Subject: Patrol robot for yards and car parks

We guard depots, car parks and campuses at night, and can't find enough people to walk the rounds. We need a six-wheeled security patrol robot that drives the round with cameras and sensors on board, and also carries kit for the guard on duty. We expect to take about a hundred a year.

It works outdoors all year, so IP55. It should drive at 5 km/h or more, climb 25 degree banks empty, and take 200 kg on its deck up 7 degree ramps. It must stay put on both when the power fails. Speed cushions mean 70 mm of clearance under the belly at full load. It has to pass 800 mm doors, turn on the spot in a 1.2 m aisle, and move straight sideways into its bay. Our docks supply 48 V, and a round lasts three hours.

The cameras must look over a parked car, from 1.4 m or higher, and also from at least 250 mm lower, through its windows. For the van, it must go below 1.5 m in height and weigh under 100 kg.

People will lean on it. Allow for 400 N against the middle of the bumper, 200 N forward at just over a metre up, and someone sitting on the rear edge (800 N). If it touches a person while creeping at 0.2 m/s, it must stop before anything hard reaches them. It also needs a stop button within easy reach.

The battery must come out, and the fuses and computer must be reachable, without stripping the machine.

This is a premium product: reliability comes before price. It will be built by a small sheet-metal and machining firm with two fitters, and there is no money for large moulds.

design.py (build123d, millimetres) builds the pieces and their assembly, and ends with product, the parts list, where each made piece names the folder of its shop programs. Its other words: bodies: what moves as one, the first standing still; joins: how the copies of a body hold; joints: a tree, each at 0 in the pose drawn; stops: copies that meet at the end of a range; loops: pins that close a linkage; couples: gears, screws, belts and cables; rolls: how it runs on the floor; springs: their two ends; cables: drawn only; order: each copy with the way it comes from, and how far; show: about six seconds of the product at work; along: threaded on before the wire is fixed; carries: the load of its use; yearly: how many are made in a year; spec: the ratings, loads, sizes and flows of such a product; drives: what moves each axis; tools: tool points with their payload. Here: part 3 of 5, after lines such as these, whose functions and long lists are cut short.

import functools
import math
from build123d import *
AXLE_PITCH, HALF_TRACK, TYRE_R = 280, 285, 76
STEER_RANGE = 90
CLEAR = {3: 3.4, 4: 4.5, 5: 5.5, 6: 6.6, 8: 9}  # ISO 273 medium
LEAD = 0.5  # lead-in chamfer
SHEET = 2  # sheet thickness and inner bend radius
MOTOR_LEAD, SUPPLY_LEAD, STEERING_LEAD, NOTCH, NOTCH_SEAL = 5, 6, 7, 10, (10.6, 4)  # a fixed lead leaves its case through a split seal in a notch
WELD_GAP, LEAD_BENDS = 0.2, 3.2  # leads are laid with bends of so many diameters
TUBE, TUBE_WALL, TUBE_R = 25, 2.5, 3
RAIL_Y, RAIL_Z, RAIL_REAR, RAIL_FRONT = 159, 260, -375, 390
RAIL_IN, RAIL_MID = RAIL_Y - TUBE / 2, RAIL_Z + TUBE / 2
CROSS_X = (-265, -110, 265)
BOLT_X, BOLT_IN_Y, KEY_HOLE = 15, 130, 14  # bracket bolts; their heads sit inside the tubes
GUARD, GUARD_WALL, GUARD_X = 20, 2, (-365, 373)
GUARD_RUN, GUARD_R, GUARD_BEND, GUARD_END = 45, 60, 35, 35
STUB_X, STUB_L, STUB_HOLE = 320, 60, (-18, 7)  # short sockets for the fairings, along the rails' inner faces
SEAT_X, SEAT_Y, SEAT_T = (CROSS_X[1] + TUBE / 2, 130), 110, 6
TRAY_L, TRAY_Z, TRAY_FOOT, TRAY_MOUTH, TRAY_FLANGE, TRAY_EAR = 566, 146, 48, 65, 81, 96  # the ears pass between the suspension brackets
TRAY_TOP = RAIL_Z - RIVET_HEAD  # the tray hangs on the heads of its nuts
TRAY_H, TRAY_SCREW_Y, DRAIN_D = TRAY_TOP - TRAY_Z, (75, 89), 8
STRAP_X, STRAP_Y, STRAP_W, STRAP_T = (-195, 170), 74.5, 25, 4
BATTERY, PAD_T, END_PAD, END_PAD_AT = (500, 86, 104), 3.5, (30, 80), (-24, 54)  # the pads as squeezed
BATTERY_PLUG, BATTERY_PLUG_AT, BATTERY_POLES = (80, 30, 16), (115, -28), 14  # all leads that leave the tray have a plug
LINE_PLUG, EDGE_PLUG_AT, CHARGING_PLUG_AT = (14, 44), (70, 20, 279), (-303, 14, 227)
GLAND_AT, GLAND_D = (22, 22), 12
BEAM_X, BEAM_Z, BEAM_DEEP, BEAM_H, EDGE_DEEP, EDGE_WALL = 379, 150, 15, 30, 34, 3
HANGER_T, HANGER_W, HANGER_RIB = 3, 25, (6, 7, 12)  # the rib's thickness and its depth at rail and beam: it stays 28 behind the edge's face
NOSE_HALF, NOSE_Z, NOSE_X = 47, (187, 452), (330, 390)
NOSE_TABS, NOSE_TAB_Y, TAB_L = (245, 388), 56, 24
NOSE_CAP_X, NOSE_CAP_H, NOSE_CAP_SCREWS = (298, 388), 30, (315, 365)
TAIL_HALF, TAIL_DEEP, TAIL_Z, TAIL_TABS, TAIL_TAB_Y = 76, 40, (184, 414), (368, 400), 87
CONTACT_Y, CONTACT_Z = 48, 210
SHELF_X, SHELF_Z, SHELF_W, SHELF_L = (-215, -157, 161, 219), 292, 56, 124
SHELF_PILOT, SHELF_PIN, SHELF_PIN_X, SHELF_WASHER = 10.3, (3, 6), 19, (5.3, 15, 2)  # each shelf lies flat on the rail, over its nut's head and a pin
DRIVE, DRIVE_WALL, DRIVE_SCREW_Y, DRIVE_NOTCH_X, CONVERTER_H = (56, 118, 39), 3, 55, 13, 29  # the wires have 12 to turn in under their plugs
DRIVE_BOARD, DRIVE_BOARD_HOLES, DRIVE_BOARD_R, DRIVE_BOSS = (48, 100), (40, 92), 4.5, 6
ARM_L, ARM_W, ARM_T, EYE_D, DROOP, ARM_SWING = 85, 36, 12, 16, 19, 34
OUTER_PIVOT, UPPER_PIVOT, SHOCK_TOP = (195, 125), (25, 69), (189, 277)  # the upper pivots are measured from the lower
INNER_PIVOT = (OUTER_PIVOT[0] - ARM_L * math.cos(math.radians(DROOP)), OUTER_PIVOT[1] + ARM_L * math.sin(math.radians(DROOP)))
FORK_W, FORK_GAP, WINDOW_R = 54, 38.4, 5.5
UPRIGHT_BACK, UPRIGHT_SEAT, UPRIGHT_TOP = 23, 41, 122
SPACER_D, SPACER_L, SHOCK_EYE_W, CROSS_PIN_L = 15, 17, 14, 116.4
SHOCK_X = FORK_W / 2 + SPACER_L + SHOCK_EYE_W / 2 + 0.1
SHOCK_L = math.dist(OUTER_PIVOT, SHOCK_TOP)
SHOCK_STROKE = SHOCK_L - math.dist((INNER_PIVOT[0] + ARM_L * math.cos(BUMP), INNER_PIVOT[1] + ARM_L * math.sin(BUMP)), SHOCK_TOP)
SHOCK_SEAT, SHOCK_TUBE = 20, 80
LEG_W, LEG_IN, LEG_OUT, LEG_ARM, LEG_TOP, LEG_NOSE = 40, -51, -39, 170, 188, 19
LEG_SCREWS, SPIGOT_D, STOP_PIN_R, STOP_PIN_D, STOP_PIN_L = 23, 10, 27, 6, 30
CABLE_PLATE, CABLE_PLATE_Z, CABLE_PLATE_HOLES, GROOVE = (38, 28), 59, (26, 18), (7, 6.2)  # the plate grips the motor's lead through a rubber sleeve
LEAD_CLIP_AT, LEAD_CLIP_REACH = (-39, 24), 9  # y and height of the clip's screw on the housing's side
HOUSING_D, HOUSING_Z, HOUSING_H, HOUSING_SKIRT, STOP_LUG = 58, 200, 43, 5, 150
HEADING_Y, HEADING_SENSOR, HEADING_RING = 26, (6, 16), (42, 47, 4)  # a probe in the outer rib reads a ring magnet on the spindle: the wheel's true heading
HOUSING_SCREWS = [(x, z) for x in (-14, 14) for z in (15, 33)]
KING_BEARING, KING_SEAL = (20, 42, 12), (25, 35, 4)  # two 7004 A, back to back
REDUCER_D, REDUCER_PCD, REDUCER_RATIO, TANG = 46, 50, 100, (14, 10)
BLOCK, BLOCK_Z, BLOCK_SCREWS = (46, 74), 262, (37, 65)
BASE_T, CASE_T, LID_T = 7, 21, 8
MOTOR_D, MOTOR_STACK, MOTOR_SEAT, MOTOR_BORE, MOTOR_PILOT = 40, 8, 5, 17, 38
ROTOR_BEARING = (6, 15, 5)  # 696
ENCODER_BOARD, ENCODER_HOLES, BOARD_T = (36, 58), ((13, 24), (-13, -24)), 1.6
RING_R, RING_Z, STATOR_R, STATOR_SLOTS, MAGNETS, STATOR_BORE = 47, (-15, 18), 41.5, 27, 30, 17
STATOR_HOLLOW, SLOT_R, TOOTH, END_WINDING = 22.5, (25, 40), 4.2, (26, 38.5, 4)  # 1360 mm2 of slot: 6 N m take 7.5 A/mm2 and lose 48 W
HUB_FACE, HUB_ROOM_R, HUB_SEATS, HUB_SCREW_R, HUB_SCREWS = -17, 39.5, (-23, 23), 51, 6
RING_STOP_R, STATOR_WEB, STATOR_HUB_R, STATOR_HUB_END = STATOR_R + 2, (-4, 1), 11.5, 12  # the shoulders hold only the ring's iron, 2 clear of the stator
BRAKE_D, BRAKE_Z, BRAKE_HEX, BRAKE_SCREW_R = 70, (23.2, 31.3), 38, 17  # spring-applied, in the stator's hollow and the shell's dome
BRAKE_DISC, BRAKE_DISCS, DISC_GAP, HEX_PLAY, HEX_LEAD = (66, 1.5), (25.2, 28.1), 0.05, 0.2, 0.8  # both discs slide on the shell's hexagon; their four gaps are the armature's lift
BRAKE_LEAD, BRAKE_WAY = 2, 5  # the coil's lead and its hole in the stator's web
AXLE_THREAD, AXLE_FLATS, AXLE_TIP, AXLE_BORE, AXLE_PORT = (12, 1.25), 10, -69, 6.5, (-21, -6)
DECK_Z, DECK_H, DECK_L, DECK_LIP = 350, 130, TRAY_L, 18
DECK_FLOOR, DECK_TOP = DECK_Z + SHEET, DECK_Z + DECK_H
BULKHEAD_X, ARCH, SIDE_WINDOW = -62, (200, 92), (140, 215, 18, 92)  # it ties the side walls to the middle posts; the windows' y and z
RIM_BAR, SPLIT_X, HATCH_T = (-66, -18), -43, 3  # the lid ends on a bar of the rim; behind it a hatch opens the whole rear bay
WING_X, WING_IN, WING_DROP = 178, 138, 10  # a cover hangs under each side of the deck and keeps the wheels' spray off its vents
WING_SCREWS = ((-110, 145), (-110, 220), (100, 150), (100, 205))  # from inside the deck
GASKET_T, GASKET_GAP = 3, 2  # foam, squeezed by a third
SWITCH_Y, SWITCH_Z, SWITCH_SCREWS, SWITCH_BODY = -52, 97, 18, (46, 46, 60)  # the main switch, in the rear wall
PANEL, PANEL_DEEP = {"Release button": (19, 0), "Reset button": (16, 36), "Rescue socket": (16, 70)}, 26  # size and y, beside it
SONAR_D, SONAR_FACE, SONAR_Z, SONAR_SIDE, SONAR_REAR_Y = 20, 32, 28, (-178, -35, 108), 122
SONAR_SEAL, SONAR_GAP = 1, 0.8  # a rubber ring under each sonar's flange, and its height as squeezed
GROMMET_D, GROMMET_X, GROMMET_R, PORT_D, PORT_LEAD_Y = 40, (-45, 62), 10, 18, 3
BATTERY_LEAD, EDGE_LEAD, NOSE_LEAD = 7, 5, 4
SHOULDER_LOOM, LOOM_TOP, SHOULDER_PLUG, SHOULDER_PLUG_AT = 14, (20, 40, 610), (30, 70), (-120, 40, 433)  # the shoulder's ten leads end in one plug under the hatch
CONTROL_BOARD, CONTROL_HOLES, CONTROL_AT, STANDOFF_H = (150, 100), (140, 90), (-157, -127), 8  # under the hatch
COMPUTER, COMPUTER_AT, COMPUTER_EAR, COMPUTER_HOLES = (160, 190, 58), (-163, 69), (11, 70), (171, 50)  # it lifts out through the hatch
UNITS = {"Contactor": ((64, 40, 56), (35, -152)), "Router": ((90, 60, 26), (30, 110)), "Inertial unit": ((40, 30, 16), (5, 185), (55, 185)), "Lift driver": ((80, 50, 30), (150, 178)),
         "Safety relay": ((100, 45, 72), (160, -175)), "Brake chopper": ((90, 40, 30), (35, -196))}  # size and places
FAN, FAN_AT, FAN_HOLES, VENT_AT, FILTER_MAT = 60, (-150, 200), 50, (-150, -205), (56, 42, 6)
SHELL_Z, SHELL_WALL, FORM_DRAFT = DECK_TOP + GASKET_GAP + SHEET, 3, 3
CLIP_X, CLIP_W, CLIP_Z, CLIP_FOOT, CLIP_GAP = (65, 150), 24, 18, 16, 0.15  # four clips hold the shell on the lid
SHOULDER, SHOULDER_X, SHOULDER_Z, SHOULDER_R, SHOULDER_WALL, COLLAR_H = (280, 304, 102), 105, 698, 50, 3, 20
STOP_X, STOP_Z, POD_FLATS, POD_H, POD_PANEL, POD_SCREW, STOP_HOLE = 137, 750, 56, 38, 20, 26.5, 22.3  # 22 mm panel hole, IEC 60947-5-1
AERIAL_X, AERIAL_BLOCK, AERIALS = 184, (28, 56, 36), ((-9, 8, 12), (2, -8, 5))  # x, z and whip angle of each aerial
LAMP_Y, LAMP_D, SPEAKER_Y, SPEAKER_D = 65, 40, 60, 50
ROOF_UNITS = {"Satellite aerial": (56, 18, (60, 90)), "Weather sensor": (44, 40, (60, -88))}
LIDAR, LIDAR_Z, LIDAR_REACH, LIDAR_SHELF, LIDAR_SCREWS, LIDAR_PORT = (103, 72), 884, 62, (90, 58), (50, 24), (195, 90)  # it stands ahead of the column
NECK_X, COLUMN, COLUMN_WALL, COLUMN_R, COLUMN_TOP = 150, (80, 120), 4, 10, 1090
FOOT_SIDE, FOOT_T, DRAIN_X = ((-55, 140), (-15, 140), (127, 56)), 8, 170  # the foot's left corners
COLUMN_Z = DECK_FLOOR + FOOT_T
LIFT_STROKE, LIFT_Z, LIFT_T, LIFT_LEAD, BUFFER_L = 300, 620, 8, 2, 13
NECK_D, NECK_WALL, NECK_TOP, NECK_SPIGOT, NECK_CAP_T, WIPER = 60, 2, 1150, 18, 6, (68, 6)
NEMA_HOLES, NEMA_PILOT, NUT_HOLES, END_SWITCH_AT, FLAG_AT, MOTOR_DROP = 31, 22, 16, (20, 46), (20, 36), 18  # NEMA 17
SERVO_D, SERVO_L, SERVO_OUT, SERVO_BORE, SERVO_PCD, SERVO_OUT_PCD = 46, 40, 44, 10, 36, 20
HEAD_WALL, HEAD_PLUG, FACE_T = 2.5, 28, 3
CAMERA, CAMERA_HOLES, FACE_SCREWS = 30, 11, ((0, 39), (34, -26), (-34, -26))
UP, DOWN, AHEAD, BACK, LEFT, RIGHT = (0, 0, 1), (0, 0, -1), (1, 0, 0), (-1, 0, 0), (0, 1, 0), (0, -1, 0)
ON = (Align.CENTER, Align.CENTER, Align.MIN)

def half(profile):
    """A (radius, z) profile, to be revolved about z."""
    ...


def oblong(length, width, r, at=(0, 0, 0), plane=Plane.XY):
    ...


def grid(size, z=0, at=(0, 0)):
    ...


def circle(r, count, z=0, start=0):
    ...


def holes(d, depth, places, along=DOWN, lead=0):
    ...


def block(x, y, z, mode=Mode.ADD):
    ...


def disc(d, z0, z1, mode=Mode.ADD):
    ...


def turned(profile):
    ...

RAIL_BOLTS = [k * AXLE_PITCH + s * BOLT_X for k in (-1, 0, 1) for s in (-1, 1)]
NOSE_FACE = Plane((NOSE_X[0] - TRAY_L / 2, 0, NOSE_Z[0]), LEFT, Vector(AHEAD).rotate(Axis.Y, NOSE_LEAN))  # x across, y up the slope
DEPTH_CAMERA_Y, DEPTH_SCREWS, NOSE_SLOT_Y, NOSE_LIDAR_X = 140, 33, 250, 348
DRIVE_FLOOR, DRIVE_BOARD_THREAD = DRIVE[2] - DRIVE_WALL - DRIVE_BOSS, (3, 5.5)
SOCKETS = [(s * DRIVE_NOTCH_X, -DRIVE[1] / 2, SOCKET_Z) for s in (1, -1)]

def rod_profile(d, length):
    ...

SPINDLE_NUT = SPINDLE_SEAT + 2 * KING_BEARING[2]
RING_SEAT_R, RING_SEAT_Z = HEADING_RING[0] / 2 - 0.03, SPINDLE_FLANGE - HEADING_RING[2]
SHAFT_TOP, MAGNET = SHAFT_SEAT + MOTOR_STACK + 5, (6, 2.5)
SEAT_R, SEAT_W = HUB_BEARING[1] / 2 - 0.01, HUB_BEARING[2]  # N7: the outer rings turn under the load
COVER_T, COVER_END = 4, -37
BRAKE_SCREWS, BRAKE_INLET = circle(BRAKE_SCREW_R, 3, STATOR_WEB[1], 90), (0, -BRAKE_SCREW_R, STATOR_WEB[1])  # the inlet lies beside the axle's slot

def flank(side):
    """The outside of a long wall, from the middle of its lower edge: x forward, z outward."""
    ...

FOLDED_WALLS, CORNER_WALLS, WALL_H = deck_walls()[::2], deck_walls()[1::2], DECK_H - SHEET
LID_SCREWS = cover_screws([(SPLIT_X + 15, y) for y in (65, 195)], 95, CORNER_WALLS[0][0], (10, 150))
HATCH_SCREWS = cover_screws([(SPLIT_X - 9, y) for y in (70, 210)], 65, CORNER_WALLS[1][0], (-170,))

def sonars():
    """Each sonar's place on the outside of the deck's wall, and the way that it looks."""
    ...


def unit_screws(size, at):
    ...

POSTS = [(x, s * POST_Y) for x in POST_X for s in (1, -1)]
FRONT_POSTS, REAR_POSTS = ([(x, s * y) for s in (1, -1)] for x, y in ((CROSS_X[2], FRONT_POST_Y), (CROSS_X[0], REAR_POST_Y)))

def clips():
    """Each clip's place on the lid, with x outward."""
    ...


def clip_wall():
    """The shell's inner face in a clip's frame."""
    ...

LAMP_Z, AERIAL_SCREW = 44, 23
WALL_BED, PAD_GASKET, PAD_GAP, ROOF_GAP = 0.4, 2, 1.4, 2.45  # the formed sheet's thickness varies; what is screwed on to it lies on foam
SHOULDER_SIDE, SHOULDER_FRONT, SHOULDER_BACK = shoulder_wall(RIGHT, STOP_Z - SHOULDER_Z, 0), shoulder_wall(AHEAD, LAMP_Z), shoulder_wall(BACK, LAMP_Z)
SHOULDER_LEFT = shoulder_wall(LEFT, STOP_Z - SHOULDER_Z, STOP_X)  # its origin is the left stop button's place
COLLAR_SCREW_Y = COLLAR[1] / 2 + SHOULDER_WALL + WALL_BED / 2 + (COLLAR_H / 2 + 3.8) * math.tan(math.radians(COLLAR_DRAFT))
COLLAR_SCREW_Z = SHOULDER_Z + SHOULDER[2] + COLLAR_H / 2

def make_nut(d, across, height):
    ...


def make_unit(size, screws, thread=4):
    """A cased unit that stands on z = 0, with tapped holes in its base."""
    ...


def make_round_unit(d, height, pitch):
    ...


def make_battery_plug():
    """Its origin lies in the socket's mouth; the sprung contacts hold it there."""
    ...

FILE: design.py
def make_plug_clip():
    """Its origin lies on the plug's axis, which is z; its foot is toward -y."""
    r = SHOULDER_PLUG[0] / 2
    with BuildPart() as piece:
        disc(2 * r + 4, -8, 8)
        block((-r, r), (-r - 2, -r), (-8, 8))
        disc(2 * r, -8, 8, Mode.SUBTRACT)
        block((-0.8 * r, 0.8 * r), (0, 2 * r), (-8, 8), Mode.SUBTRACT)
    return piece.part


def make_cable_bush(bore):
    """Its head lies on z = 0. With the lead's own size as its bore, the hole squeezes it on to the lead by 13%."""
    r, shank = bore / 2, SERVO_BORE / 2 + 0.3
    return turned([(r, -3), (shank - LEAD, -3), (shank, LEAD - 3), (shank, 0), (6.5, 0), (6.5, 1), (r + 1, 2), (r, 2)])


def make_computer():
    (l, w, h), (reach, wide) = COMPUTER, COMPUTER_EAR
    with BuildPart() as piece:
        extrude(oblong(l, w, 4), h)
        chamfer(piece.edges().group_by(Axis.Z)[-1], 1.5)
        extrude(oblong(l + 2 * reach, wide, 3), SHEET)
        holes(CLEAR[4], SHEET, grid(COMPUTER_HOLES, SHEET))
    return piece.part


def make_lead_clip():
    """A P-clip; its origin lies under its screw."""
    r = MOTOR_LEAD / 2 + 1
    with BuildPart() as piece:
        block((-4, LEAD_CLIP_REACH), (-4, 4), (0, 1.5))
        with Locations(Plane((LEAD_CLIP_REACH, 0, r), z_dir=LEFT)):
            Cylinder(r, 8)
            Cylinder(r - 1, 8, mode=Mode.SUBTRACT)
        holes(CLEAR[3], 1.5, [(0, 0, 0)], UP)
    return piece.part


def make_main_switch():
    """Its face lies on z = 0, and its spindle passes the wall."""
    with BuildPart() as piece:
        extrude(oblong(*SWITCH_BODY[:2], 4), -SWITCH_BODY[2])
        disc(6, 0, 14)
        holes(4, 9, [(s * SWITCH_SCREWS, 0, 0) for s in (1, -1)])
    return piece.part


def make_main_switch_knob():
    with BuildPart() as piece:
        disc(26, SHEET + 0.3, 8)
        extrude(oblong(8, 30, 3, (0, 0, 8)), 14)
        disc(5.95, 0, 14, Mode.SUBTRACT)
    return piece.part


def make_gland():
    with BuildPart() as piece:
        add(make_nut(6, 15, 3.5))
        revolve(half([(3, -8), (6, -8), (6, 5.5), (8.3, 5.5), (8.3, 17), (6, 22), (3, 22)]), Axis.Z)
    return piece.part


def make_grommet(hole, leads, wall=SHEET):
    """Slit for laying the leads in; each has a hole of its own."""
    r = hole / 2
    with BuildPart() as piece:
        revolve(half([(0, -4), (r - 0.5, -4), (r + 0.8, -0.5), (r + 0.8, 0), (r, 0), (r, wall), (r + 3, wall), (r + 3, wall + 3, 1), (0, wall + 3)]), Axis.Z)
        for d, (x, y, *_) in leads:
            holes(d, wall + 7, [(x, y, -4)], UP)
    return piece.part


GROMMET_WAYS = circle(GROMMET_R, 6)
GROMMET_LEADS = {"Rear grommet": [SUPPLY_LEAD] * 4 + [BATTERY_LEAD] * 2, "Front grommet": [SUPPLY_LEAD] * 4 + [EDGE_LEAD]}


FERRITE_L = 30


def make_ferrite():
    z = FERRITE_L / 2
    with BuildPart() as piece:
        revolve(half([(3.5, -z), (14, -z, 2), (14, z, 2), (3.5, z)]), Axis.Z)
        with Locations((14, 0, -7), (14, 0, 7)):
            Box(4, 7, 6)
    return piece.part


FOIL_T, FOIL_L, FOIL_H, FOIL_PATCH = 0.1, 424, DECK_H - 11, (46, 32, 128)  # the patch: length, width, x


def make_foil_strip():
    with BuildPart() as piece:
        Box(FOIL_L, FOIL_H, FOIL_T, align=(Align.CENTER, Align.MIN, Align.MIN))
        holes(SONAR_FACE + 2, FOIL_T, [(x, SONAR_Z - 6, FOIL_T) for x in SONAR_SIDE])
    return piece.part


def make_contact_block():
    with BuildPart() as piece:
        extrude(oblong(28, 40, 3), -26)
        holes(3, 8, [(0, s * 15, 0) for s in (1, -1)])
    return piece.part


def make_end_switch():
    with BuildPart() as piece:
        extrude(oblong(10, 24, 1, (0, -4, 0)), 6)
        block((-5, 5), (-15, -5), (6, 11))
        holes(CLEAR[3], 6, [(0, 0, 6)])
    return piece.part


def make_stop_body():
    return turned([(0, -13), (11, -13), (11, 0), (14.75, 0), (14.75, 11, 1.2), (0, 11)])


def make_stop_head():
    return turned([(0, 11), (9, 11), (9, 20), (20, 20, 1.5), (20, 39, 8), (0, 39)])


def make_stop_contacts():
    with BuildPart() as piece:
        extrude(oblong(29.5, 29.5, 2, (0, 0, -19)), 6)
        with Locations((5, 0, -33), (-5, 0, -33)):
            Box(9.7, 38, 28)
    return piece.part


def make_lift_motor():
    with BuildPart() as piece:
        with BuildSketch() as plan:
            Rectangle(42.3, 42.3)
            chamfer(plan.vertices(), 4)
        extrude(amount=-48)
        disc(NEMA_PILOT, 0, 2)
        holes(8.1, 42, [(0, 0, 2)])
        holes(3, 4.5, grid((NEMA_HOLES, NEMA_HOLES)))
    return piece.part


LEAD_SCREW_L = MOTOR_DROP + LIFT_T + BUFFER_L + LIFT_STROKE + 25


def make_lead_nut():
    with BuildPart() as piece:
        revolve(half([(4.05, -3.5), (11, -3.5), (11, 0), (5.1, 0), (5.1, 11.5), (4.05, 11.5)]), Axis.Z)
        holes(CLEAR[3], 3.5, [(0, s * NUT_HOLES / 2, 0) for s in (1, -1)])
    return piece.part

def make_servo_case():
    with BuildPart() as piece:
        revolve(half([(SERVO_BORE / 2, 0), (SERVO_D / 2, 0), (SERVO_D / 2, SERVO_L, 2), (14.1, SERVO_L), (14.1, SERVO_L - 8), (SERVO_BORE / 2, SERVO_L - 8)]), Axis.Z)
        holes(3, 8, circle(SERVO_PCD / 2, 4, 0, 45), UP)
    return piece.part


def make_servo_output():
    with BuildPart() as piece:
        revolve(half([(SERVO_BORE / 2, SERVO_L - 7.9), (14.05, SERVO_L - 7.9), (14.05, SERVO_OUT), (SERVO_BORE / 2, SERVO_OUT)]), Axis.Z)
        holes(3, 8, circle(SERVO_OUT_PCD / 2, 4, SERVO_OUT, 45))
    return piece.part


def make_camera(lens):
    with BuildPart() as piece:
        extrude(oblong(CAMERA, CAMERA, 2), -40)
        revolve(half([(0, 0), (lens / 2, 0), (lens / 2, 6), (lens / 2 - 2, 6), (lens / 2 - 2, 4), (0, 5.5)]), Axis.Z)
        holes(3, 7, [(s * CAMERA_HOLES, s * CAMERA_HOLES, 0) for s in (1, -1)])
    return piece.part


def make_depth_camera():
    with BuildPart() as piece:
        extrude(oblong(80, 24, 8), -24)
        with GridLocations(16, 0, 3, 1):
            Cylinder(5, 1.5, align=ON)
        holes(3, 8, [(s * DEPTH_SCREWS, 0, 0) for s in (1, -1)])
    return piece.part


def make_dowel(d, length):
    return turned([(r, z + length / 2) for r, z in rod_profile(d, length)])


def make_speaker():
    return turned([(0, 6), (8, 6), (SPEAKER_D / 2 - 4, 0), (SPEAKER_D / 2, 0), (SPEAKER_D / 2, 3), (14, 11), (14, 20), (0, 20)])


def make_head_plug():
    r = HEAD_PLUG / 2 + 0.4
    return turned([(0, 0), (r - 2, 0), (r - 2, -7), (r, -7), (r, 0), (r + 3, 0), (r + 2, 1.5), (0, 2)])


def make_deck_unit(size):
    return make_unit(size, unit_screws(size, (0, 0)))


def make_roof_unit(d, height):
    return make_round_unit(d, height, d / 3)


def make_battery():
    with BuildPart() as piece:
        extrude(oblong(*BATTERY[:2], 4), BATTERY[2])
        (x, y), (l, w, h) = BATTERY_PLUG_AT, BATTERY_PLUG
        block((x, x + l / 2), (y - w / 2, y + w / 2), (BATTERY[2], BATTERY[2] + h))  # its socket
        add(make_battery_plug().moved(Pos(x, y, BATTERY[2] + h / 2)), mode=Mode.SUBTRACT)
    return piece.part


# ---- Where every copy lies, what it moves with, what holds it and when it goes in
PLACES, BODIES, JOINS, JOINTS, STOPS, LOOPS, COUPLES, SPRINGS, DRIVES, CABLES, TYRES = {}, {"frame": []}, [], [], [], [], [], [], [], [], {}
WORLD = Location()


def at(point, z=UP, x=None):
    return Location(Plane(origin=point, x_dir=x, z_dir=z))


def spot(frame, point=(0, 0, 0)):
    return [round(v, 4) for v in (frame * Pos(*point)).position]


def way(frame, direction):
    return [round(v, 6) for v in ((frame * Pos(*direction)).position - frame.position).normalized()]


def put(piece, place, body="frame", joined=None, by=None):
    PLACES.setdefault(piece, []).append(place)
    copy = f"{piece}-{len(PLACES[piece])}"
    BODIES.setdefault(body, []).append(copy)
    if joined:
        JOINS.append([copy, joined, by])
    return copy


def step(copies, frame=None, direction=UP, travel=100):
    copies = [copies] if isinstance(copies, str) else list(copies)
    return [{"put": copies} if frame is None else {"put": copies, "from": way(frame, direction), "travel": travel}]


def group(name, steps, frame=None, direction=UP, travel=150):
    return [{"group": name, "steps": steps}] + step("@" + name, frame, direction, travel)


def screws(kind, frame, places, head=UP, body="frame", travel=45):
    """Screws whose heads bear at these places and look that way."""
    return step([put(kind, frame * at(p, head), body) for p in places], frame, head, travel)


def clinch(sheet, frame, places, back, travel=10):
    """Nuts pressed into a sheet's back, which looks that way."""
    return step([put("Clinch nut", frame * at(p, back), "frame", sheet, "press") for p in places], frame, back, travel)


def bearing(name, place, shaft, housing):
    """Both rings; shaft and housing are the body that each turns with."""
    return [put(f"{name} inner ring", place, shaft), put(f"{name} outer ring", place, housing)]


def hinge(name, on, moves, frame, point=(0, 0, 0), axis=UP, **more):
    JOINTS.append({"name": name, "type": "hinge", "on": on, "moves": moves, "at": spot(frame, point), "axis": way(frame, axis), **more})


def cable(d, finish, *runs):
    """runs: a body, its frame and the points that the cable passes on it; three more numbers give a point its heading."""
    points = [(body, Vector(spot(frame, tuple(p)[:3])), frame, tuple(p)[3:]) for body, frame, *some in runs for p in some]
    through = []
    for k, (body, p, frame, given) in enumerate(points):
        before, after = p - points[max(k - 1, 0)][1], points[min(k + 1, len(points) - 1)][1] - p
        straight = [v for v in (before, after) if v.length and max(map(abs, way(frame.inverse(), v))) > 0.999]
        heading = Vector(way(frame, given)) if given else straight[0] if straight else sum((v.normalized() for v in (before, after) if v.length), Vector())
        through.append([body, [round(v, 2) for v in p], [round(v, 3) for v in heading.normalized()]])
    CABLES.append({"d": d, "finish": finish, "through": through})


def bent(d, *corners, r=None):
    """The points of a lead that runs straight from corner to corner and takes each on an arc."""
    corners, r = [Vector(p) for p in corners], r or LEAD_BENDS * d
    ways = [(q - p).normalized() for p, q in zip(corners, corners[1:])]
    points = [(*corners[0], *ways[0])]
    for p, a, b in zip(corners[1:], ways, ways[1:]):
        turn = math.radians(a.get_angle(b))
        start = p - a * r * math.tan(turn / 2)
        for angle in (0, turn / 2, turn) if turn > 0.01 else ():
            inward = (b - a * a.dot(b)).normalized()
            points.append((*(start + a * r * math.sin(angle) + inward * r * (1 - math.cos(angle))), *(a * math.cos(angle) + inward * math.sin(angle))))
    return points + [(*corners[-1], *ways[-1])]


def bow(d, r, start, leaving, end, arriving):
    """The points of a lead that leaves one place and enters another on arcs of radius r, with a straight between them."""
    corners = start, end
    for _ in range(100):
        out, back = (r * math.tan(math.radians(heading.get_angle(corners[1] - corners[0])) / 2) for heading in (leaving, arriving))
        corners = (corners[0] + start + leaving * out) / 2, (corners[1] + end - arriving * back) / 2
    return bent(d, start, *corners, end, r=r)[1:-1]


def wheel(name, frame):
    leg, hub = f"{name} leg", f"{name} wheel"
    shell, cover, axle = put("Hub shell", frame, hub), put("Hub cover", frame, hub), put("Axle", frame, leg)
    stator = [put("Hub stator", frame, leg, axle, "press"), put("Hub winding", frame, leg), put("Hall ring", frame * Pos(0, 0, RING_Z[0] - END_WINDING[2] - BOARD_T), leg)]
    magnets, tyre = put("Magnet ring", frame, hub, shell, "glue"), put("Tyre", frame, hub, shell, "press")
    outer, inner = (bearing("Hub bearing", frame * Pos(0, 0, z), leg, hub) for z in (HUB_SEATS[1], HUB_SEATS[0] - SEAT_W))
    JOINS.extend([[outer[1], shell, "press"], [inner[1], cover, "press"], [cover, shell, "glue"]])
    bung = put("Lead seal", frame * Pos(0, 0, AXLE_TIP), leg, axle, "press")
    brake = [put("Brake field", frame, leg), *(put("Brake rotor", frame * Pos(0, 0, z), hub) for z in BRAKE_DISCS)]
    inside = (step(axle) + step(stator, frame, UP, 70) + step(brake, frame, UP, 40)
              + screws("Button screw M4x10", frame, [(x, y, STATOR_WEB[0]) for x, y, _ in BRAKE_SCREWS], DOWN, leg, 15) + step(bung, frame, DOWN, 10))
    seal = put("Hub seal", frame * Pos(0, 0, COVER_END + LEAD), hub, cover, "press")
    cable(BRAKE_LEAD, "red plastic", (leg, frame, *bent(BRAKE_LEAD, (0, -9, -11), (0, -BRAKE_SCREW_R, -9), BRAKE_INLET)))  # the wheel's lead parts here: to the brake's coil,
    cable(BRAKE_LEAD, "red plastic", (leg, frame, *bent(BRAKE_LEAD, (0, -19.5, -9), (0, -19.5, -18), (0, -END_WINDING[0] - 0.5, -18))))  # and to winding, thermistor and Hall ring
    hinge(f"{name} drive", leg, hub, frame, axis=(0, 0, math.copysign(1, frame.position.Y)))
    DRIVES.append({"joint": f"{name} drive", "by": [stator[0], magnets], "rated": 6, "peak": 12, "speed": 1260, "brake": True})
    TYRES[name] = [f"{name} drive", tyre]
    return (step(shell) + step(outer, frame, DOWN, 60) + step(magnets, frame, DOWN, 50) + step(tyre, frame, DOWN, 60)
            + group(f"{name} stator", inside, frame, DOWN, 70)
            + group(f"{name} cover", step(cover) + step(inner, frame, UP, 30) + step(seal, frame, DOWN, 20), frame, DOWN, 70)
            + screws("Button screw M4x12", frame, circle(HUB_SCREW_R, HUB_SCREWS, HUB_FACE - COVER_T), DOWN, hub)
            + step(put("Thrust washer", frame * Pos(0, 0, LEG_OUT), leg), frame, DOWN, 40) + step(put("Hub cap", frame, hub, shell, "snap"), frame, UP, 30))


def steering(name, fixed, turning):
    """Both frames stand on the floor under the steering axis; the second turns with the leg."""
    body, leg_body, rotor_body = f"{name} upright", f"{name} leg", f"{name} steering rotor"
    seat, top, shaft_z = HOUSING_Z + HOUSING_SKIRT, HOUSING_Z + HOUSING_H, BLOCK_Z + BASE_T + 1
    lift = lambda z, frame=fixed: frame * Pos(0, 0, z)
    case_z = BLOCK_Z + BASE_T
    board_z = case_z + CASE_T
    housing, spindle = put("Steering housing", lift(HOUSING_Z), body), put("Spindle", lift(LEG_TOP, turning), leg_body)
    bearings = [bearing("Steering bearing", lift(seat + k * KING_BEARING[2]), leg_body, body) for k in (0, 1)]
    reducer = [put("Reducer case", lift(top), body), put("Reducer output", lift(top, turning), leg_body), put("Reducer input", lift(top), rotor_body)]
    base, case, shaft = put("Motor base", lift(BLOCK_Z), body), put("Motor case", lift(case_z), body), put("Rotor shaft", lift(shaft_z), rotor_body)
    small = bearing("Rotor bearing", lift(shaft_z - ROTOR_BEARING[2]), rotor_body, body)
    JOINS.extend([[small[0], shaft, "glue"], [small[1], base, "press"]])
    outlet = put(f"Notch seal {STEERING_LEAD}", fixed * at((0, -BLOCK[1] / 2, board_z - NOTCH / 2), LEFT, AHEAD), body, case, "glue")
    stator, rotor = put("Steering stator", lift(case_z + MOTOR_SEAT), body, case, "glue"), put("Steering rotor", lift(case_z + MOTOR_SEAT), rotor_body, shaft, "glue")
    magnet = put("Encoder magnet", lift(shaft_z + SHAFT_TOP - 2), rotor_body, shaft, "glue")
    COUPLES.append({"follows": f"{name} steering motor", "drive": f"{name} steering", "ratio": REDUCER_RATIO, "between": [reducer[2], reducer[1]], "unit": True})
    DRIVES.append({"joint": f"{name} steering", "by": [stator, rotor], "rated": 8, "peak": 15, "speed": 120})
    hub = lift(TYRE_R, turning)
    leg = put("Leg", hub, leg_body)
    probe = put("Heading sensor", fixed * Pos(0, HEADING_Y, HOUSING_Z), body, housing, "glue")
    ring = put("Heading magnet", lift(LEG_TOP + RING_SEAT_Z, turning), leg_body, spindle, "glue")
    return (step(housing) + step(probe, fixed, DOWN, 20) + step(put("Steering seal", lift(HOUSING_Z + LEAD), body, housing, "press"), fixed, DOWN, 20)
            + step(bearings[0], fixed, UP, 50) + step(bearings[1], fixed, UP, 40) + group(f"{name} spindle", step(spindle) + step(ring, fixed, UP, 60), fixed, DOWN, 60)
            + step(put("Spindle nut", lift(LEG_TOP + SPINDLE_NUT, turning), leg_body), fixed, UP, 30) + step(reducer, fixed, UP, 30)
            + group(f"{name} motor base", step(base) + step(small, fixed, UP, 20)
                    + group(f"{name} rotor", step(shaft) + step(rotor, fixed, UP, 25) + step(magnet, fixed, UP, 10), fixed, UP, 25), fixed, UP, 25)
            + screws("Cap screw M3x30", fixed, circle(REDUCER_PCD / 2, 4, case_z - 3.2, 45), UP, body)
            + group(f"{name} motor case", step(case) + step(stator, fixed, UP, 30) + step(outlet, fixed, UP, 15), fixed, UP, 30)
            + step(put("Duct liner", fixed * Pos(0, HEADING_Y, top), body, case, "press"), fixed, UP, 50)
            + step(put("Encoder board", at(spot(fixed, (0, 0, board_z + BOARD_T)), DOWN, way(fixed, AHEAD)), body), fixed, UP, 20)
            + screws("Button screw M3x6", fixed, [(x, -y, board_z + BOARD_T) for x, y in ENCODER_HOLES], UP, body)
            + step(put("Motor lid", lift(board_z), body), fixed, UP, 20)
            + screws("Cap screw M3x30", fixed, grid(BLOCK_SCREWS, board_z + LID_T - 3.2), UP, body)
            + group(f"{name} leg", step(leg) + step(put("Stop pin", turning * at((0, -STOP_PIN_R, HOUSING_Z + HOUSING_SKIRT - 1), UP, LEFT), leg_body, leg, "press"), fixed, UP, 30), fixed, DOWN, 40)
            + screws("Button screw M5x25", turning, grid((LEG_SCREWS, LEG_SCREWS), LEG_ARM), DOWN, leg_body)
            + group(f"{name} wheel", wheel(name, hub * at((0, 0, 0), LEFT, AHEAD)), fixed, DOWN, 70)
            + step(put("Tab washer", hub * at((0, LEG_IN, 0), RIGHT, AHEAD), leg_body), turning, RIGHT, 30)
            + step(put("Axle nut", hub * at((0, LEG_IN - SHEET, 0), RIGHT, AHEAD), leg_body), turning, RIGHT, 30)
            + step(put("Lead seal", hub * Pos(0, LEG_IN + GROOVE[1] / 2, CABLE_PLATE_Z), leg_body), turning, RIGHT, 15)
            + step(put("Cable plate", hub * at((0, LEG_IN, CABLE_PLATE_Z), RIGHT, AHEAD), leg_body), turning, RIGHT, 20)
            + screws("Button screw M3x8", hub, [(x, LEG_IN - SHEET, z) for x, z, _ in grid(CABLE_PLATE_HOLES, at=(0, CABLE_PLATE_Z))], RIGHT, leg_body))


def wishbone(frame, body):
    arm = put("Wishbone", frame, body)
    return step(arm) + [s for side in (AHEAD, BACK) for s in step([put("Bush", frame * at((side[0] * ARM_W / 2, y, 0), side), body, arm, "press") for y in (0, ARM_L)], frame, side, 15)]


def pin(piece, frame, point, body):
    return step(put(piece, frame * at((0, *point), AHEAD), body), frame, AHEAD, 130)


def pin_screws(frame, points, length, body):
    return [s for side in (AHEAD, BACK) for s in screws("Flanged screw", frame, [(side[0] * length / 2, *p) for p in points], side, body, 20)]


def corner(name, axle, side, steer):
    """One wheel with its steering and suspension; those on the right are the same, turned half round."""
    frame = Pos(axle * AXLE_PITCH, 0, 0) * Rot(0, 0, 90 - 90 * side)
    lower, upper, upright, dampers, rods = (f"{name} {part}" for part in ("lower arm", "upper arm", "upright", "dampers", "damper rods"))
    a, b = INNER_PIVOT, OUTER_PIVOT
    c, d = ((p[0] + UPPER_PIVOT[0], p[1] + UPPER_PIVOT[1]) for p in (a, b))
    king, down = frame * Pos(0, HALF_TRACK, 0), (0, b[0] - SHOCK_TOP[0], b[1] - SHOCK_TOP[1])
    hinge(f"{name} suspension", "frame", lower, frame, (0, *a), AHEAD, range=[0, ARM_SWING], holds_by="load")
    hinge(f"{name} upper pivot", "frame", upper, frame, (0, *c), AHEAD)
    hinge(f"{name} outer pivot", lower, rods, frame, (0, *b), AHEAD)
    hinge(f"{name} upright pivot", rods, upright, frame, (0, *b), AHEAD)
    JOINTS.append({"name": f"{name} shock stroke", "type": "slide", "on": rods, "moves": dampers, "at": spot(frame, (0, *b)), "axis": way(frame, down), "range": [0, SHOCK_STROKE]})
    hinge(f"{name} steering", upright, f"{name} leg", king, (0, 0, HOUSING_Z + 20), range=[-STEER_RANGE - steer, STEER_RANGE - steer])
    hinge(f"{name} steering motor", upright, f"{name} steering rotor", king, (0, 0, BLOCK_Z + 5))
    LOOPS.extend({"between": pair, "at": spot(frame, (0, *p)), "axis": way(frame, AHEAD)} for pair, p in (([upper, upright], d), (["frame", dampers], SHOCK_TOP)))
    carrier = (steering(name, king, king * Rot(0, 0, steer)) + step(put("Upright", frame * Pos(0, *b), upright), frame, RIGHT, 40)
               + screws("Cap screw M5x30", frame, [(x, b[0] + UPRIGHT_BACK, HOUSING_Z + z) for x, z in HOUSING_SCREWS], RIGHT, upright))
    steps = step(put("Bracket", frame * Pos(0, *a)))
    for body, p in ((lower, a), (upper, c)):
        steps += group(body, wishbone(frame * Pos(0, *p) * Rot(-DROOP, 0, 0), body), frame, LEFT, 60) + pin("Pivot pin", frame, p, "frame")
    steps += pin_screws(frame, (a, c), FORK_W, "frame") + group(f"{name} carrier", carrier, frame, LEFT, 60)
    steps += pin("Pivot pin", frame, d, upright) + pin_screws(frame, [d], FORK_W, upright) + pin("Cross pin", frame, b, rods) + pin("Cross pin", frame, SHOCK_TOP, "frame")
    for end in (AHEAD, BACK):
        x = end[0] * SHOCK_X
        steps += step([put("Spacer", frame * at((end[0] * (FORK_W / 2 + 0.1), *p), end), body) for p, body in ((b, rods), (SHOCK_TOP, "frame"))], frame, end, 40)
        shock = frame * at((x, *SHOCK_TOP), down, AHEAD)
        damper, spring = [put("Damper body", shock, dampers), put("Damper rod", shock, rods)], put("Spring", shock * Pos(0, 0, SHOCK_SEAT), dampers)
        eye = put("Damper eye", shock * Pos(0, 0, SHOCK_L) * Rot(180, 0, 0), rods)
        SPRINGS.append({"copy": spring, "from": [dampers, spot(shock, (0, 0, SHOCK_SEAT))], "to": [rods, spot(shock, (0, 0, SHOCK_L - SHOCK_SEAT))]})
        steps += group(f"{name} shock {1 + (x > 0)}", step(damper) + step(spring, shock, UP, 130) + step(eye, shock, UP, 20), frame, end, 30)
    STOPS.extend({"joint": f"{name} suspension", "at": value, "between": damper} for value in (0, ARM_SWING))
    steps += pin_screws(frame, [b], CROSS_PIN_L, rods) + pin_screws(frame, [SHOCK_TOP], CROSS_PIN_L, "frame")
    seat = RAIL_Z + TUBE_WALL
    bolts = screws("Cap screw M8x20", frame, [(s * BOLT_X, RAIL_Y, seat) for s in (1, -1)] + ([(-axle * side * BOLT_X, BOLT_IN_Y, seat)] if axle else
                                                                                             [(s * BOLT_X, BOLT_IN_Y, RAIL_Z + SEAT_T) for s in (1, -1)]), travel=50)
    return group(f"{name} corner", steps, frame, DOWN, 80) + bolts


def welded_frame():
    """Gives the frame's steps, and the plugs that close it once the corners are bolted on."""
    rails = {s: put(piece, Pos(0, s * RAIL_Y, RAIL_MID)) for s, piece in ((1, "Left rail"), (-1, "Right rail"))}
    tubes = [put(piece, Pos(x, 0, RAIL_MID), "frame", rails[1], "weld") for piece, x in zip(("Rear cross tube", "Cross tube", "Front cross tube"), CROSS_X)]
    JOINS.extend([tube, rails[-1], "weld"] for tube in tubes)
    steps, caps = step(rails[1]) + step(tubes, WORLD, RIGHT, 30) + step(rails[-1], WORLD, RIGHT, 30), []
    plugs = step([put("Rivet nut", at((x, s * y, RAIL_Z), DOWN), "frame", tube, "crimp") for x, tube in zip(CROSS_X, tubes) for y in TRAY_SCREW_Y for s in (1, -1)], WORLD, DOWN, 15)
    bend = math.radians(GUARD_BEND)
    heading = Vector(-math.sin(bend), math.cos(bend))
    tip = Vector(GUARD_R * (math.cos(bend) - 1), GUARD_RUN + GUARD_R * math.sin(bend)) + heading * GUARD_END
    for s, rail_copy in rails.items():
        steps += step(put("Seat plate", Pos(0, 0, RAIL_Z + SEAT_T / 2) * Rot(90 - 90 * s, 0, 0), "frame", rail_copy, "weld"), WORLD, UP, 40)
        for x in GUARD_X:
            end = math.copysign(1, x)
            guard = at((x, s * (RAIL_Y + TUBE / 2), RAIL_MID), (0, 0, end * s), (end, 0, 0))
            horn = put("Guard tube", guard, "frame", rail_copy, "weld")
            stub = at((end * STUB_X, s * (RAIL_IN - GUARD / 2), RAIL_MID), (0, -s, 0), (end, 0, 0))
            steps += step(horn, guard, LEFT, 30) + step(put("Stub tube", stub, "frame", rail_copy, "weld"), stub, UP, 30)
            plugs += step(put("Guard plug", guard * at(tip, heading, UP), "frame", horn, "press"), guard, heading, 20)
        front = Pos(RAIL_FRONT, s * RAIL_Y, RAIL_MID)
        hanger = put("Bumper hanger", front, "frame", rail_copy, "weld")
        steps += step(hanger, WORLD, AHEAD, 40) + step(put("Hanger rib", front, "frame", hanger, "weld"), WORLD, AHEAD, 40)
        plugs += step([put("Rivet nut", at((x, s * RAIL_IN, RAIL_MID), (0, -s, 0)), "frame", rail_copy, "crimp") for x in SHELF_X], WORLD, (0, -s, 0), 15)
        plugs += step([put("Shelf pin", at((x - s * SHELF_PIN_X, s * (RAIL_IN - SHEET), RAIL_MID), (0, s, 0)), "frame", rail_copy, "press") for x in SHELF_X], WORLD, (0, -s, 0), 10)
        caps += [put("Hole plug", Pos(x, s * RAIL_Y, RAIL_Z + TUBE), "frame", rail_copy, "snap") for x in RAIL_BOLTS]
        caps += [put("Hole plug", Pos(x, s * BOLT_IN_Y, RAIL_Z + TUBE), "frame", tube, "snap") for x, tube in zip(CROSS_X, tubes)]
        plugs += step(put("Rail plug", at((RAIL_REAR, s * RAIL_Y, RAIL_MID), BACK, UP), "frame", rail_copy, "press"), WORLD, BACK, 20)
    patch = put("Foil patch", Pos(FOIL_PATCH[2], RAIL_Y - 7, RAIL_Z - FOIL_T), "frame", rails[1], "glue")
    under = [put("Hole plug", at((*p, RAIL_Z), DOWN), "frame", tube, "snap") for tube, places in ((tubes[2], FRONT_POSTS), (tubes[0], REAR_POSTS)) for p in places]
    return group("welded frame", steps) + plugs + step(patch, WORLD, DOWN, 20), step(caps, WORLD, UP, 12) + step(under, WORLD, DOWN, 12)


def battery_tray():
    tray = put("Tray", Pos(0, 0, TRAY_Z))
    ends = {s: at((s * (TRAY_L - SHEET) / 2, 0, TRAY_Z), (s, 0, 0), (0, s, 0)) for s in (1, -1)}
    walls = [put("Tray end", end, "frame", tray, "weld") for end in ends.values()]
    steps = group("welded tray", step(tray) + step(walls, WORLD, UP, 130))
    steps += clinch(walls[0], ends[1], [(s * NOSE_TAB_Y, NOSE_TABS[0] - TRAY_Z, -SHEET / 2) for s in (1, -1)], DOWN)
    for end in ends.values():
        steps += step(put("Cable gland", end * Pos(*GLAND_AT, SHEET / 2)), end, UP, 20) + step(put("Gland nut", end * Pos(*GLAND_AT, -SHEET / 2 - 4)), end, DOWN, 20)
    floor = TRAY_Z + SHEET
    pads = [put("Battery pad", Pos(x, 0, floor), "frame", tray, "glue") for x in STRAP_X]
    pack = put("Battery", Pos(0, 0, floor + PAD_T))
    steps += step(pads, WORLD, UP, 130) + step(pack, WORLD, UP, 130)
    steps += step([put("End pad", end * at((*END_PAD_AT, -SHEET / 2), DOWN, AHEAD), "frame", wall, "glue") for end, wall in zip(ends.values(), walls)], WORLD, UP, 110)
    for x in STRAP_X:
        strap = put("Battery strap", Pos(x, 0, TRAY_TOP))
        steps += group(f"strap at {x}", step(strap) + step(put("Battery pad", Pos(x, 0, TRAY_TOP - PAD_T), "frame", strap, "glue"), WORLD, DOWN, 10), WORLD, UP, 20)
    steps += screws("Button screw M4x6", WORLD, [(x, s * STRAP_Y, TRAY_TOP - SHEET) for x in STRAP_X for s in (1, -1)], DOWN)
    steps += step(put("Battery plug", Pos(*BATTERY_PLUG_AT, floor + PAD_T + BATTERY[2] + BATTERY_PLUG[2] / 2), "frame", pack, "press"), WORLD, BACK, 25)
    return (group("battery tray", steps, WORLD, DOWN, 140) + step(put("Edge plug", at(EDGE_PLUG_AT, AHEAD)), WORLD, UP, 60)
            + screws("Button screw M5x16", WORLD, [(x, s * y, TRAY_TOP - SHEET) for x in CROSS_X for y in TRAY_SCREW_Y for s in (1, -1)], DOWN))


def shelf_frame(x, side):
    return Pos(x, side * RAIL_IN, SHELF_Z) * Rot(0, 0, 90 + 90 * side)


DRIVE_AT, DRIVE_X = (0, SHELF_L - DRIVE[1] / 2, SHEET), {-1: SHELF_X[0], 0: SHELF_X[1], 1: SHELF_X[2]}  # the fourth shelf takes a converter


def motor_notch(x):
    """How far ahead of a drive case's middle its motor lead enters; the steering lead enters on the other side."""
    return math.copysign(DRIVE_NOTCH_X, x)


def sockets(x, side):
    """Where the motor's and the steering's lead plug into a drive case; z points out."""
    box, across = shelf_frame(x, side) * Pos(*DRIVE_AT), -side * motor_notch(x)
    return {kind: box * at((s * across, *SOCKETS[0][1:]), RIGHT, AHEAD) for kind, s in (("Motor", 1), ("Steering", -1))}


def drive_cases():
    """Each is wired and closed on the bench, with its supply lead; the wheel's two leads plug in from outside."""
    steps = []
    for side in (1, -1):
        for x in SHELF_X:
            shelf = shelf_frame(x, side)
            box, name = shelf * Pos(*DRIVE_AT), f"drive at {x}, {side}"
            if x in DRIVE_X.values():
                housing = put("Drive housing", box)
                seal = put(f"Notch seal {SUPPLY_LEAD}", box * at((DRIVE_NOTCH_X, DRIVE[1] / 2, NOTCH / 2), RIGHT, AHEAD), "frame", housing, "glue")
                inside = (step(housing) + step(put("Drive board", box * Pos(0, 0, DRIVE_FLOOR) * Rot(0, 180, 0)), box, DOWN, 40)
                          + screws("Button screw M3x6", box, grid(DRIVE_BOARD_HOLES, DRIVE_FLOOR - BOARD_T), DOWN)
                          + step([put(f"{kind} socket", place) for kind, place in sockets(x, side).items()], box, RIGHT, 15) + step(seal, box, DOWN, 15))
            else:
                inside = step(put("Converter 24 V" if side > 0 else "Converter 12 V", box))
            inside += step(put("Drive shelf", shelf), box, DOWN, 40) + screws("Button screw M4x8", box, [(0, s * DRIVE_SCREW_Y, -SHEET) for s in (1, -1)], DOWN)
            steps += [{"group": name, "steps": inside}, {"put": ["@" + name], "path": [[0, -5 * side, 0], [0, 0, 50]]}]
            steps += (step(put("Shelf washer", shelf * at((0, SHEET, RAIL_MID - SHELF_Z), LEFT)), shelf, LEFT, 10)
                      + screws("Button screw M5x16", shelf, [(0, SHEET + SHELF_WASHER[2], RAIL_MID - SHELF_Z)], LEFT, travel=20))
    return steps


def bumper():
    place, seats = Pos(BEAM_X + BEAM_DEEP / 2, 0, BEAM_Z), [(BEAM_X - HANGER_T, s * RAIL_Y, BEAM_Z) for s in (1, -1)]
    beam = put("Bumper beam", place)
    return (step(beam, WORLD, AHEAD, 60) + screws("Washer M5", WORLD, seats, BACK, travel=10) + screws("Cap screw M5x10", Pos(-1, 0, 0), seats, BACK, travel=15)
            + step(put("Safety edge", place, "frame", beam, "snap"), WORLD, AHEAD, 40))


def welded_deck(floor):
    """Gives its steps, the pan and the corner plates. All outer seams are welded tight."""
    pan = put("Deck", floor)
    plates = [put(f"{end} corner", floor * Location(wall), "frame", pan, "weld") for end, (wall, _) in zip(("Front", "Rear", "Rear", "Front"), CORNER_WALLS)]
    bulkhead, rim = put("Bulkhead", floor * at((BULKHEAD_X, 0, 0), AHEAD, LEFT), "frame", pan, "weld"), put("Deck rim", floor * Pos(0, 0, WALL_H), "frame", pan, "weld")
    JOINS.extend([rim, plate, "weld"] for plate in (*plates, bulkhead))
    steps = step(pan) + [s for plate, (wall, _) in zip(plates, CORNER_WALLS) for s in step(plate, WORLD, wall.z_dir, 20)] + step(bulkhead, WORLD, UP, DECK_H)
    steps += group("deck rim", step(rim) + clinch(rim, floor, [(*p, WALL_H) for p in LID_SCREWS + HATCH_SCREWS], DOWN), WORLD, UP, 20)
    return group("welded deck", steps), pan, plates

def deck():
    floor = Pos(0, 0, DECK_Z)
    steps, pan, plates = welded_deck(floor)
    for piece, places in (("Standoff", grid(CONTROL_HOLES, 0, CONTROL_AT)), ("Wide standoff", grid(COMPUTER_HOLES, 0, COMPUTER_AT))):
        steps += step([put(piece, floor * Pos(*p), "frame", pan, "press") for p in places], WORLD, DOWN, 15)
    steps += clinch(pan, WORLD, [(DECK_L / 2 - SHEET, s * NOSE_TAB_Y, NOSE_TABS[1]) for s in (1, -1)], BACK)
    steps += clinch(pan, WORLD, [(SHEET - DECK_L / 2, s * TAIL_TAB_Y, z) for s in (1, -1) for z in TAIL_TABS], AHEAD)
    steps += step(put("Filter mat", Pos(*VENT_AT, DECK_FLOOR), "frame", pan, "glue"), WORLD, UP, 20)
    steps += step(put("Filter mat", Pos(*FAN_AT, DECK_Z - FILTER_MAT[2]), "frame", pan, "glue"), WORLD, DOWN, 20)
    steps += step([put(piece, floor * Pos(x, 0, 0), "frame", pan, "snap") for piece, x in zip(GROMMET_LEADS, GROMMET_X)], WORLD, UP, 15)
    steps += step(put("Port grommet", floor * at((DECK_L / 2, 0, SONAR_Z), BACK, LEFT), "frame", pan, "snap"), WORLD, BACK, 15)
    foot = put("Column foot", Pos(NECK_X, 0, DECK_FLOOR))
    steps += [{"group": "welded column", "steps": step(foot) + step(put("Column", Pos(NECK_X, 0, COLUMN_Z), "frame", foot, "weld"), WORLD, UP, 20)},
              {"put": ["@welded column"], "path": [[0, 0, 10], [-DECK_LIP, 0, 0], [0, 0, DECK_H]]}]  # its toe goes in under the rim
    steps += screws("Drain vent", floor, [(DRAIN_X, 0, 0)], DOWN)
    under = grid((FAN_HOLES, FAN_HOLES), 0, FAN_AT)[::3]
    steps += step(put("Fan", Pos(*FAN_AT, DECK_FLOOR)), WORLD, UP, DECK_H)
    for piece, (size, *places) in UNITS.items():
        steps += step([put(piece, Pos(*p, DECK_FLOOR)) for p in places], WORLD, UP, DECK_H)
        under += [q for p in places for q in unit_screws(size, p)]
    steps += screws("Button screw M4x8", floor, under, DOWN)
    for s in (1, -1):
        wing, feet = put("Wing cover", floor * Pos(0, 0, SHEET / 2 - WING_DROP) * Rot(90 - 90 * s, 0, 0)), [(x, s * y) for x, y in WING_SCREWS]
        studs = [put("Long standoff", floor * Pos(*p, -WING_DROP), "frame", wing, "press") for p in feet]
        steps += group(f"wing cover {s}", step(wing) + step(studs, WORLD, DOWN, 15), WORLD, DOWN, 20)
        steps += step([put("Seal washer M3", floor * Pos(*p, SHEET)) for p in feet], WORLD, UP, DECK_H) + screws("Button screw M3x8", floor, [(*p, SHEET + 1) for p in feet], travel=DECK_H + 10)
    switch = floor * at((SHEET - DECK_L / 2, SWITCH_Y, SWITCH_Z), BACK, LEFT)
    steps += step(isolator := put("Main switch", switch), switch, DOWN, 40) + screws("Button screw M4x8", switch, [(s * SWITCH_SCREWS, 0, SHEET) for s in (1, -1)])
    steps += step(put("Main switch knob", switch, "frame", isolator, "press"), switch, UP, 20)
    steps += step([put(piece, floor * at((-DECK_L / 2, y, SWITCH_Z), BACK), "frame", pan, "snap") for piece, (_, y) in PANEL.items()], WORLD, BACK, 35)
    for k, (p, n) in enumerate(sonars()):
        wall = plates[k] if k < len(plates) else pan
        steps += step(put("Sonar seal", floor * at(p, n), "frame", wall, "glue"), WORLD, n, 10) + step(put("Sonar", floor * at(p + n * SONAR_GAP, n), "frame", wall, "snap"), WORLD, n, 30)
    steps += step(put("Foil strip", floor * Location(flank(-1)) * Pos(0, 6, 0), "frame", pan, "glue"), WORLD, RIGHT, 15)
    steps = group("deck", steps, WORLD, UP, 60)
    for kind, z, places, back in (("Cap screw M8x16", DECK_FLOOR, POSTS[:2], 1), ("Cap screw M8x16", DECK_FLOOR, REAR_POSTS, -DECK_LIP),
                                  ("Cap screw M8x25", COLUMN_Z, POSTS[2:], 1), ("Cap screw M8x25", COLUMN_Z, FRONT_POSTS, DECK_LIP)):
        steps += [{"put": [put(piece, Pos(*p, level)) for p in places], "path": [[0, 0, 45], [-back, 0, 0], [0, 0, DECK_H]]} for piece, level in (("Seal washer M8", z), (kind, z + 1))]
    return steps


def posts():
    steps = (step([put("Deck post", Pos(*p, (RAIL_Z + SEAT_T + DECK_Z) / 2)) for p in POSTS], WORLD, UP, 40)
             + step([put("Post washer", Pos(*p, RAIL_Z - 2)) for p in POSTS], WORLD, DOWN, 20) + screws("Cap screw M8x20", WORLD, [(*p, RAIL_Z - 2) for p in POSTS], DOWN))
    for piece, places in (("Front post", FRONT_POSTS), ("Rear post", REAR_POSTS)):
        steps += (step([put(piece, Pos(*p, (RAIL_Z + TUBE + DECK_Z) / 2)) for p in places], WORLD, UP, 40)
                  + screws("Cap screw M8x20", WORLD, [(*p, RAIL_Z + TUBE - TUBE_WALL) for p in places], DOWN, travel=50))
    return steps


def rear_bay():
    """Last of all, so that fuses, computer and plugs are the first to be reached."""
    floor, top = Pos(0, 0, DECK_Z + STANDOFF_H), Pos(0, 0, DECK_TOP + GASKET_GAP)
    hatch, computer, seat = put("Hatch", top), put("Computer", floor * Pos(*COMPUTER_AT)), at(SHOULDER_PLUG_AT, AHEAD, LEFT)
    clip = put("Plug clip", seat, "frame", computer, "glue")
    closed = (step(hatch) + step(put("Hatch gasket", top * Pos(0, 0, -GASKET_T), "frame", hatch, "glue"), WORLD, DOWN, 10)
              + step([put("Lid spacer", Pos(*p, DECK_TOP)) for p in HATCH_SCREWS], WORLD, DOWN, 10))
    return (step(put("Control board", floor * Pos(*CONTROL_AT)), WORLD, UP, DECK_H) + screws("Button screw M3x6", floor, grid(CONTROL_HOLES, BOARD_T, CONTROL_AT), travel=DECK_H)
            + step(computer, WORLD, UP, DECK_H) + screws("Button screw M4x6", floor, grid(COMPUTER_HOLES, SHEET, COMPUTER_AT), travel=DECK_H)
            + step(clip, WORLD, UP, DECK_H) + [{"put": [put("Shoulder plug", seat, "frame", clip, "clamp")], "path": [[-SHOULDER_PLUG[1] / 2 - 10, 0, 0], [0, 0, DECK_H]]}]
            + group("hatch", closed, WORLD, UP, 60) + screws("Button screw M4x10", top, [(*p, HATCH_T) for p in HATCH_SCREWS]))


NOSE, TAIL = Pos(TRAY_L / 2, 0, 0), Pos(-TRAY_L / 2, 0, 0) * Rot(0, 0, 180)


def nose_and_tail():
    face, cap = NOSE * Location(NOSE_FACE), Pos(0, 0, NOSE_Z[1])
    nose = put("Nose", NOSE)
    nuts = [s for side in (1, -1) for s in clinch(nose, cap, [(x, side * (NOSE_HALF - SHEET), -16) for x in NOSE_CAP_SCREWS], (0, -side, 0))]
    inside = (step(nose) + nuts + step(put("Depth camera", face * Pos(0, DEPTH_CAMERA_Y, -SHEET)), face, DOWN, 90)
              + screws("Button screw M3x8", face, [(s * DEPTH_SCREWS, DEPTH_CAMERA_Y, 0) for s in (1, -1)]))
    hung = cap * Pos(NOSE_LIDAR_X, 0, SHEET) * Rot(180, 0, 90)
    steps = group("nose", inside, WORLD, AHEAD, 15) + screws("Button screw M4x8", NOSE, [(SHEET, s * NOSE_TAB_Y, z) for s in (1, -1) for z in NOSE_TABS], AHEAD, travel=20)
    steps += group("nose cap", step(put("Nose cap", cap)) + step(put("Obstacle lidar", hung), WORLD, DOWN, 50)
                   + screws("Button screw M4x8", cap, [(NOSE_LIDAR_X, s * 18, 2 * SHEET) for s in (1, -1)]), WORLD, UP, 60)
    for side in (LEFT, RIGHT):
        steps += screws("Button screw M4x8", cap, [(x, side[1] * (NOSE_HALF + SHEET), -16) for x in NOSE_CAP_SCREWS], side)
    inside = step(put("Tail", TAIL))
    for s in (1, -1):
        contact = TAIL * at((TAIL_DEEP - SHEET, s * CONTACT_Y, CONTACT_Z), AHEAD, LEFT)
        inside += step([put("Contact block", contact), put("Contact pad", contact)], contact, DOWN, 50) + screws("Button screw M3x8", contact, [(0, k * 15, SHEET) for k in (1, -1)])
    return (steps + group("tail", inside, WORLD, BACK, 30) + screws("Button screw M4x8", TAIL, [(SHEET, s * TAIL_TAB_Y, z) for s in (1, -1) for z in TAIL_TABS], AHEAD)
            + step(put("Charging plug", Pos(*CHARGING_PLUG_AT)), WORLD, UP, 220))


def body_shells():
    top, h, t = Pos(0, 0, SHOULDER_Z), SHOULDER[2], SHOULDER_WALL
    side, shoulder = top * Location(SHOULDER_SIDE), put("Shoulder", top)
    pods = {"right": side * Pos(STOP_X, 0, PAD_GAP), "left": top * Location(SHOULDER_LEFT) * Pos(0, 0, PAD_GAP)}
    aerial = side * Pos(AERIAL_X, 0, PAD_GAP)
    bracket = put("Aerial bracket", aerial)
    pad = lambda piece, place: step(put(piece, place * Pos(0, 0, -PAD_GASKET), "frame", shoulder, "glue"), place, UP, 10)
    steps = step(shoulder) + step(put("Seal backing", top, "frame", shoulder, "glue"), WORLD, DOWN, 20)
    steps += step(put("Rim seal", top, "frame", shoulder, "glue"), WORLD, DOWN, 20) + pad("Aerial gasket", aerial)
    steps += step(put("Roof grommet", top * Pos(*LIDAR_PORT, h - t), "frame", shoulder, "snap"), WORLD, UP, 15)
    for hand, pod in pods.items():
        stop = pod * Pos(0, 0, POD_PANEL)
        steps += pad("Pod gasket", pod)
        steps += group(f"{hand} stop pod", step(put("Stop pod", pod)) + step([put("Stop button body", stop), put("Stop button head", stop)], pod, UP, 40)
                       + step(put("Stop button nut", stop * Pos(0, 0, -8)), pod, DOWN, 30) + step(put("Stop button contacts", stop), pod, DOWN, 30), pod, UP, 40)
        steps += screws("Long tapping screw", pod, [(s * POD_SCREW, 0, -PAD_GAP - t) for s in (1, -1)], DOWN)
    steps += step(bracket, side, UP, 20) + screws("Long tapping screw", side, [(AERIAL_X, s * AERIAL_SCREW - 2, -t) for s in (1, -1)], DOWN)
    steps += step([put("Aerial", aerial * Pos(x, y, AERIAL_BLOCK[2]) * Rot(0, 0, turn), "frame", bracket, "snap") for x, y, turn in AERIALS], side, UP, 20)
    steps += step([put("Lamp", top * Location(SHOULDER_FRONT) * Pos(s * LAMP_Y, 0, WALL_BED), "frame", shoulder, "snap") for s in (1, -1)], WORLD, SHOULDER_FRONT.z_dir, 40)
    steps += step([put("Speaker", top * Location(SHOULDER_BACK) * at((s * SPEAKER_Y, 0, -t), DOWN), "frame", shoulder, "glue") for s in (1, -1)], WORLD, -SHOULDER_BACK.z_dir, 40)
    for piece, (d, _, (x, y)) in ROOF_UNITS.items():
        steps += step(put(f"Roof gasket {d}", top * Pos(x, y, h + ROOF_GAP - GASKET_T), "frame", shoulder, "glue"), WORLD, UP, 10)
        steps += step(put(piece, top * Pos(x, y, h + ROOF_GAP)), WORLD, UP, 30) + screws("Button screw M4x12", top, [(x + s * d / 3, y, h - t) for s in (1, -1)], DOWN)
    clear, feet = NECK_TOP - DECK_TOP + 20, [Pos(0, 0, SHELL_Z) * clip for clip in clips()]
    lid = put("Deck lid", Pos(0, 0, SHELL_Z - SHEET))
    cover = (step(lid) + clinch(lid, WORLD, [spot(foot, (-CLIP_FOOT, 0, -SHEET)) for foot in feet], DOWN)
             + step(put("Lid gasket", Pos(0, 0, SHELL_Z - SHEET - GASKET_T), "frame", lid, "glue"), WORLD, DOWN, 10) + step(put("Shell gasket", Pos(0, 0, SHELL_Z), "frame", lid, "glue"), WORLD, UP, 10)
             + step([put("Lid spacer", Pos(*p, DECK_TOP)) for p in LID_SCREWS], WORLD, DOWN, 10))
    for k, foot in enumerate(feet):
        clip = put("Shell clip", foot)
        cover += group(f"shell clip {k + 1}", step(clip) + clinch(clip, foot * Location(clip_wall()), [(0, 0, -SHEET - CLIP_GAP)], DOWN, 5), WORLD, UP, 10)
        cover += screws("Button screw M4x6", foot, [(-CLIP_FOOT, 0, SHEET)], travel=20)
    collar = [{"put": [put("Collar seal", Pos(NECK_X, 0, COLLAR_SCREW_Z), "frame", "Column-1", "glue")], "in_place": "wound"}]
    for end in (LEFT, RIGHT):
        collar += step(put("Collar spacer", at((NECK_X, end[1] * COLUMN[1] / 2, COLLAR_SCREW_Z), end)), WORLD, end, 10)
    return (group("deck lid", cover, WORLD, UP, clear) + screws("Button screw M4x10", WORLD, [(*p, SHELL_Z) for p in LID_SCREWS])
            + step(put("Body shell", Pos(0, 0, SHELL_Z)), WORLD, UP, clear) + [s for foot in feet for s in screws("Button screw M4x8", foot * Location(clip_wall()), [(0, 0, SHELL_WALL)], travel=20)]
            + collar + group("shoulder", steps, WORLD, UP, clear - 200)
            + [s for end in (LEFT, RIGHT) for s in screws("Button screw M4x10", WORLD, [(NECK_X, end[1] * COLLAR_SCREW_Y, COLLAR_SCREW_Z)], end, travel=12)]
            + lidar() + group("head", head(), WORLD, UP, 40) + neck_screws(NECK_TOP - NECK_SPIGOT / 2))


LIDAR_SEAT = Pos(NECK_X + COLUMN[0] / 2, 0, LIDAR_Z)
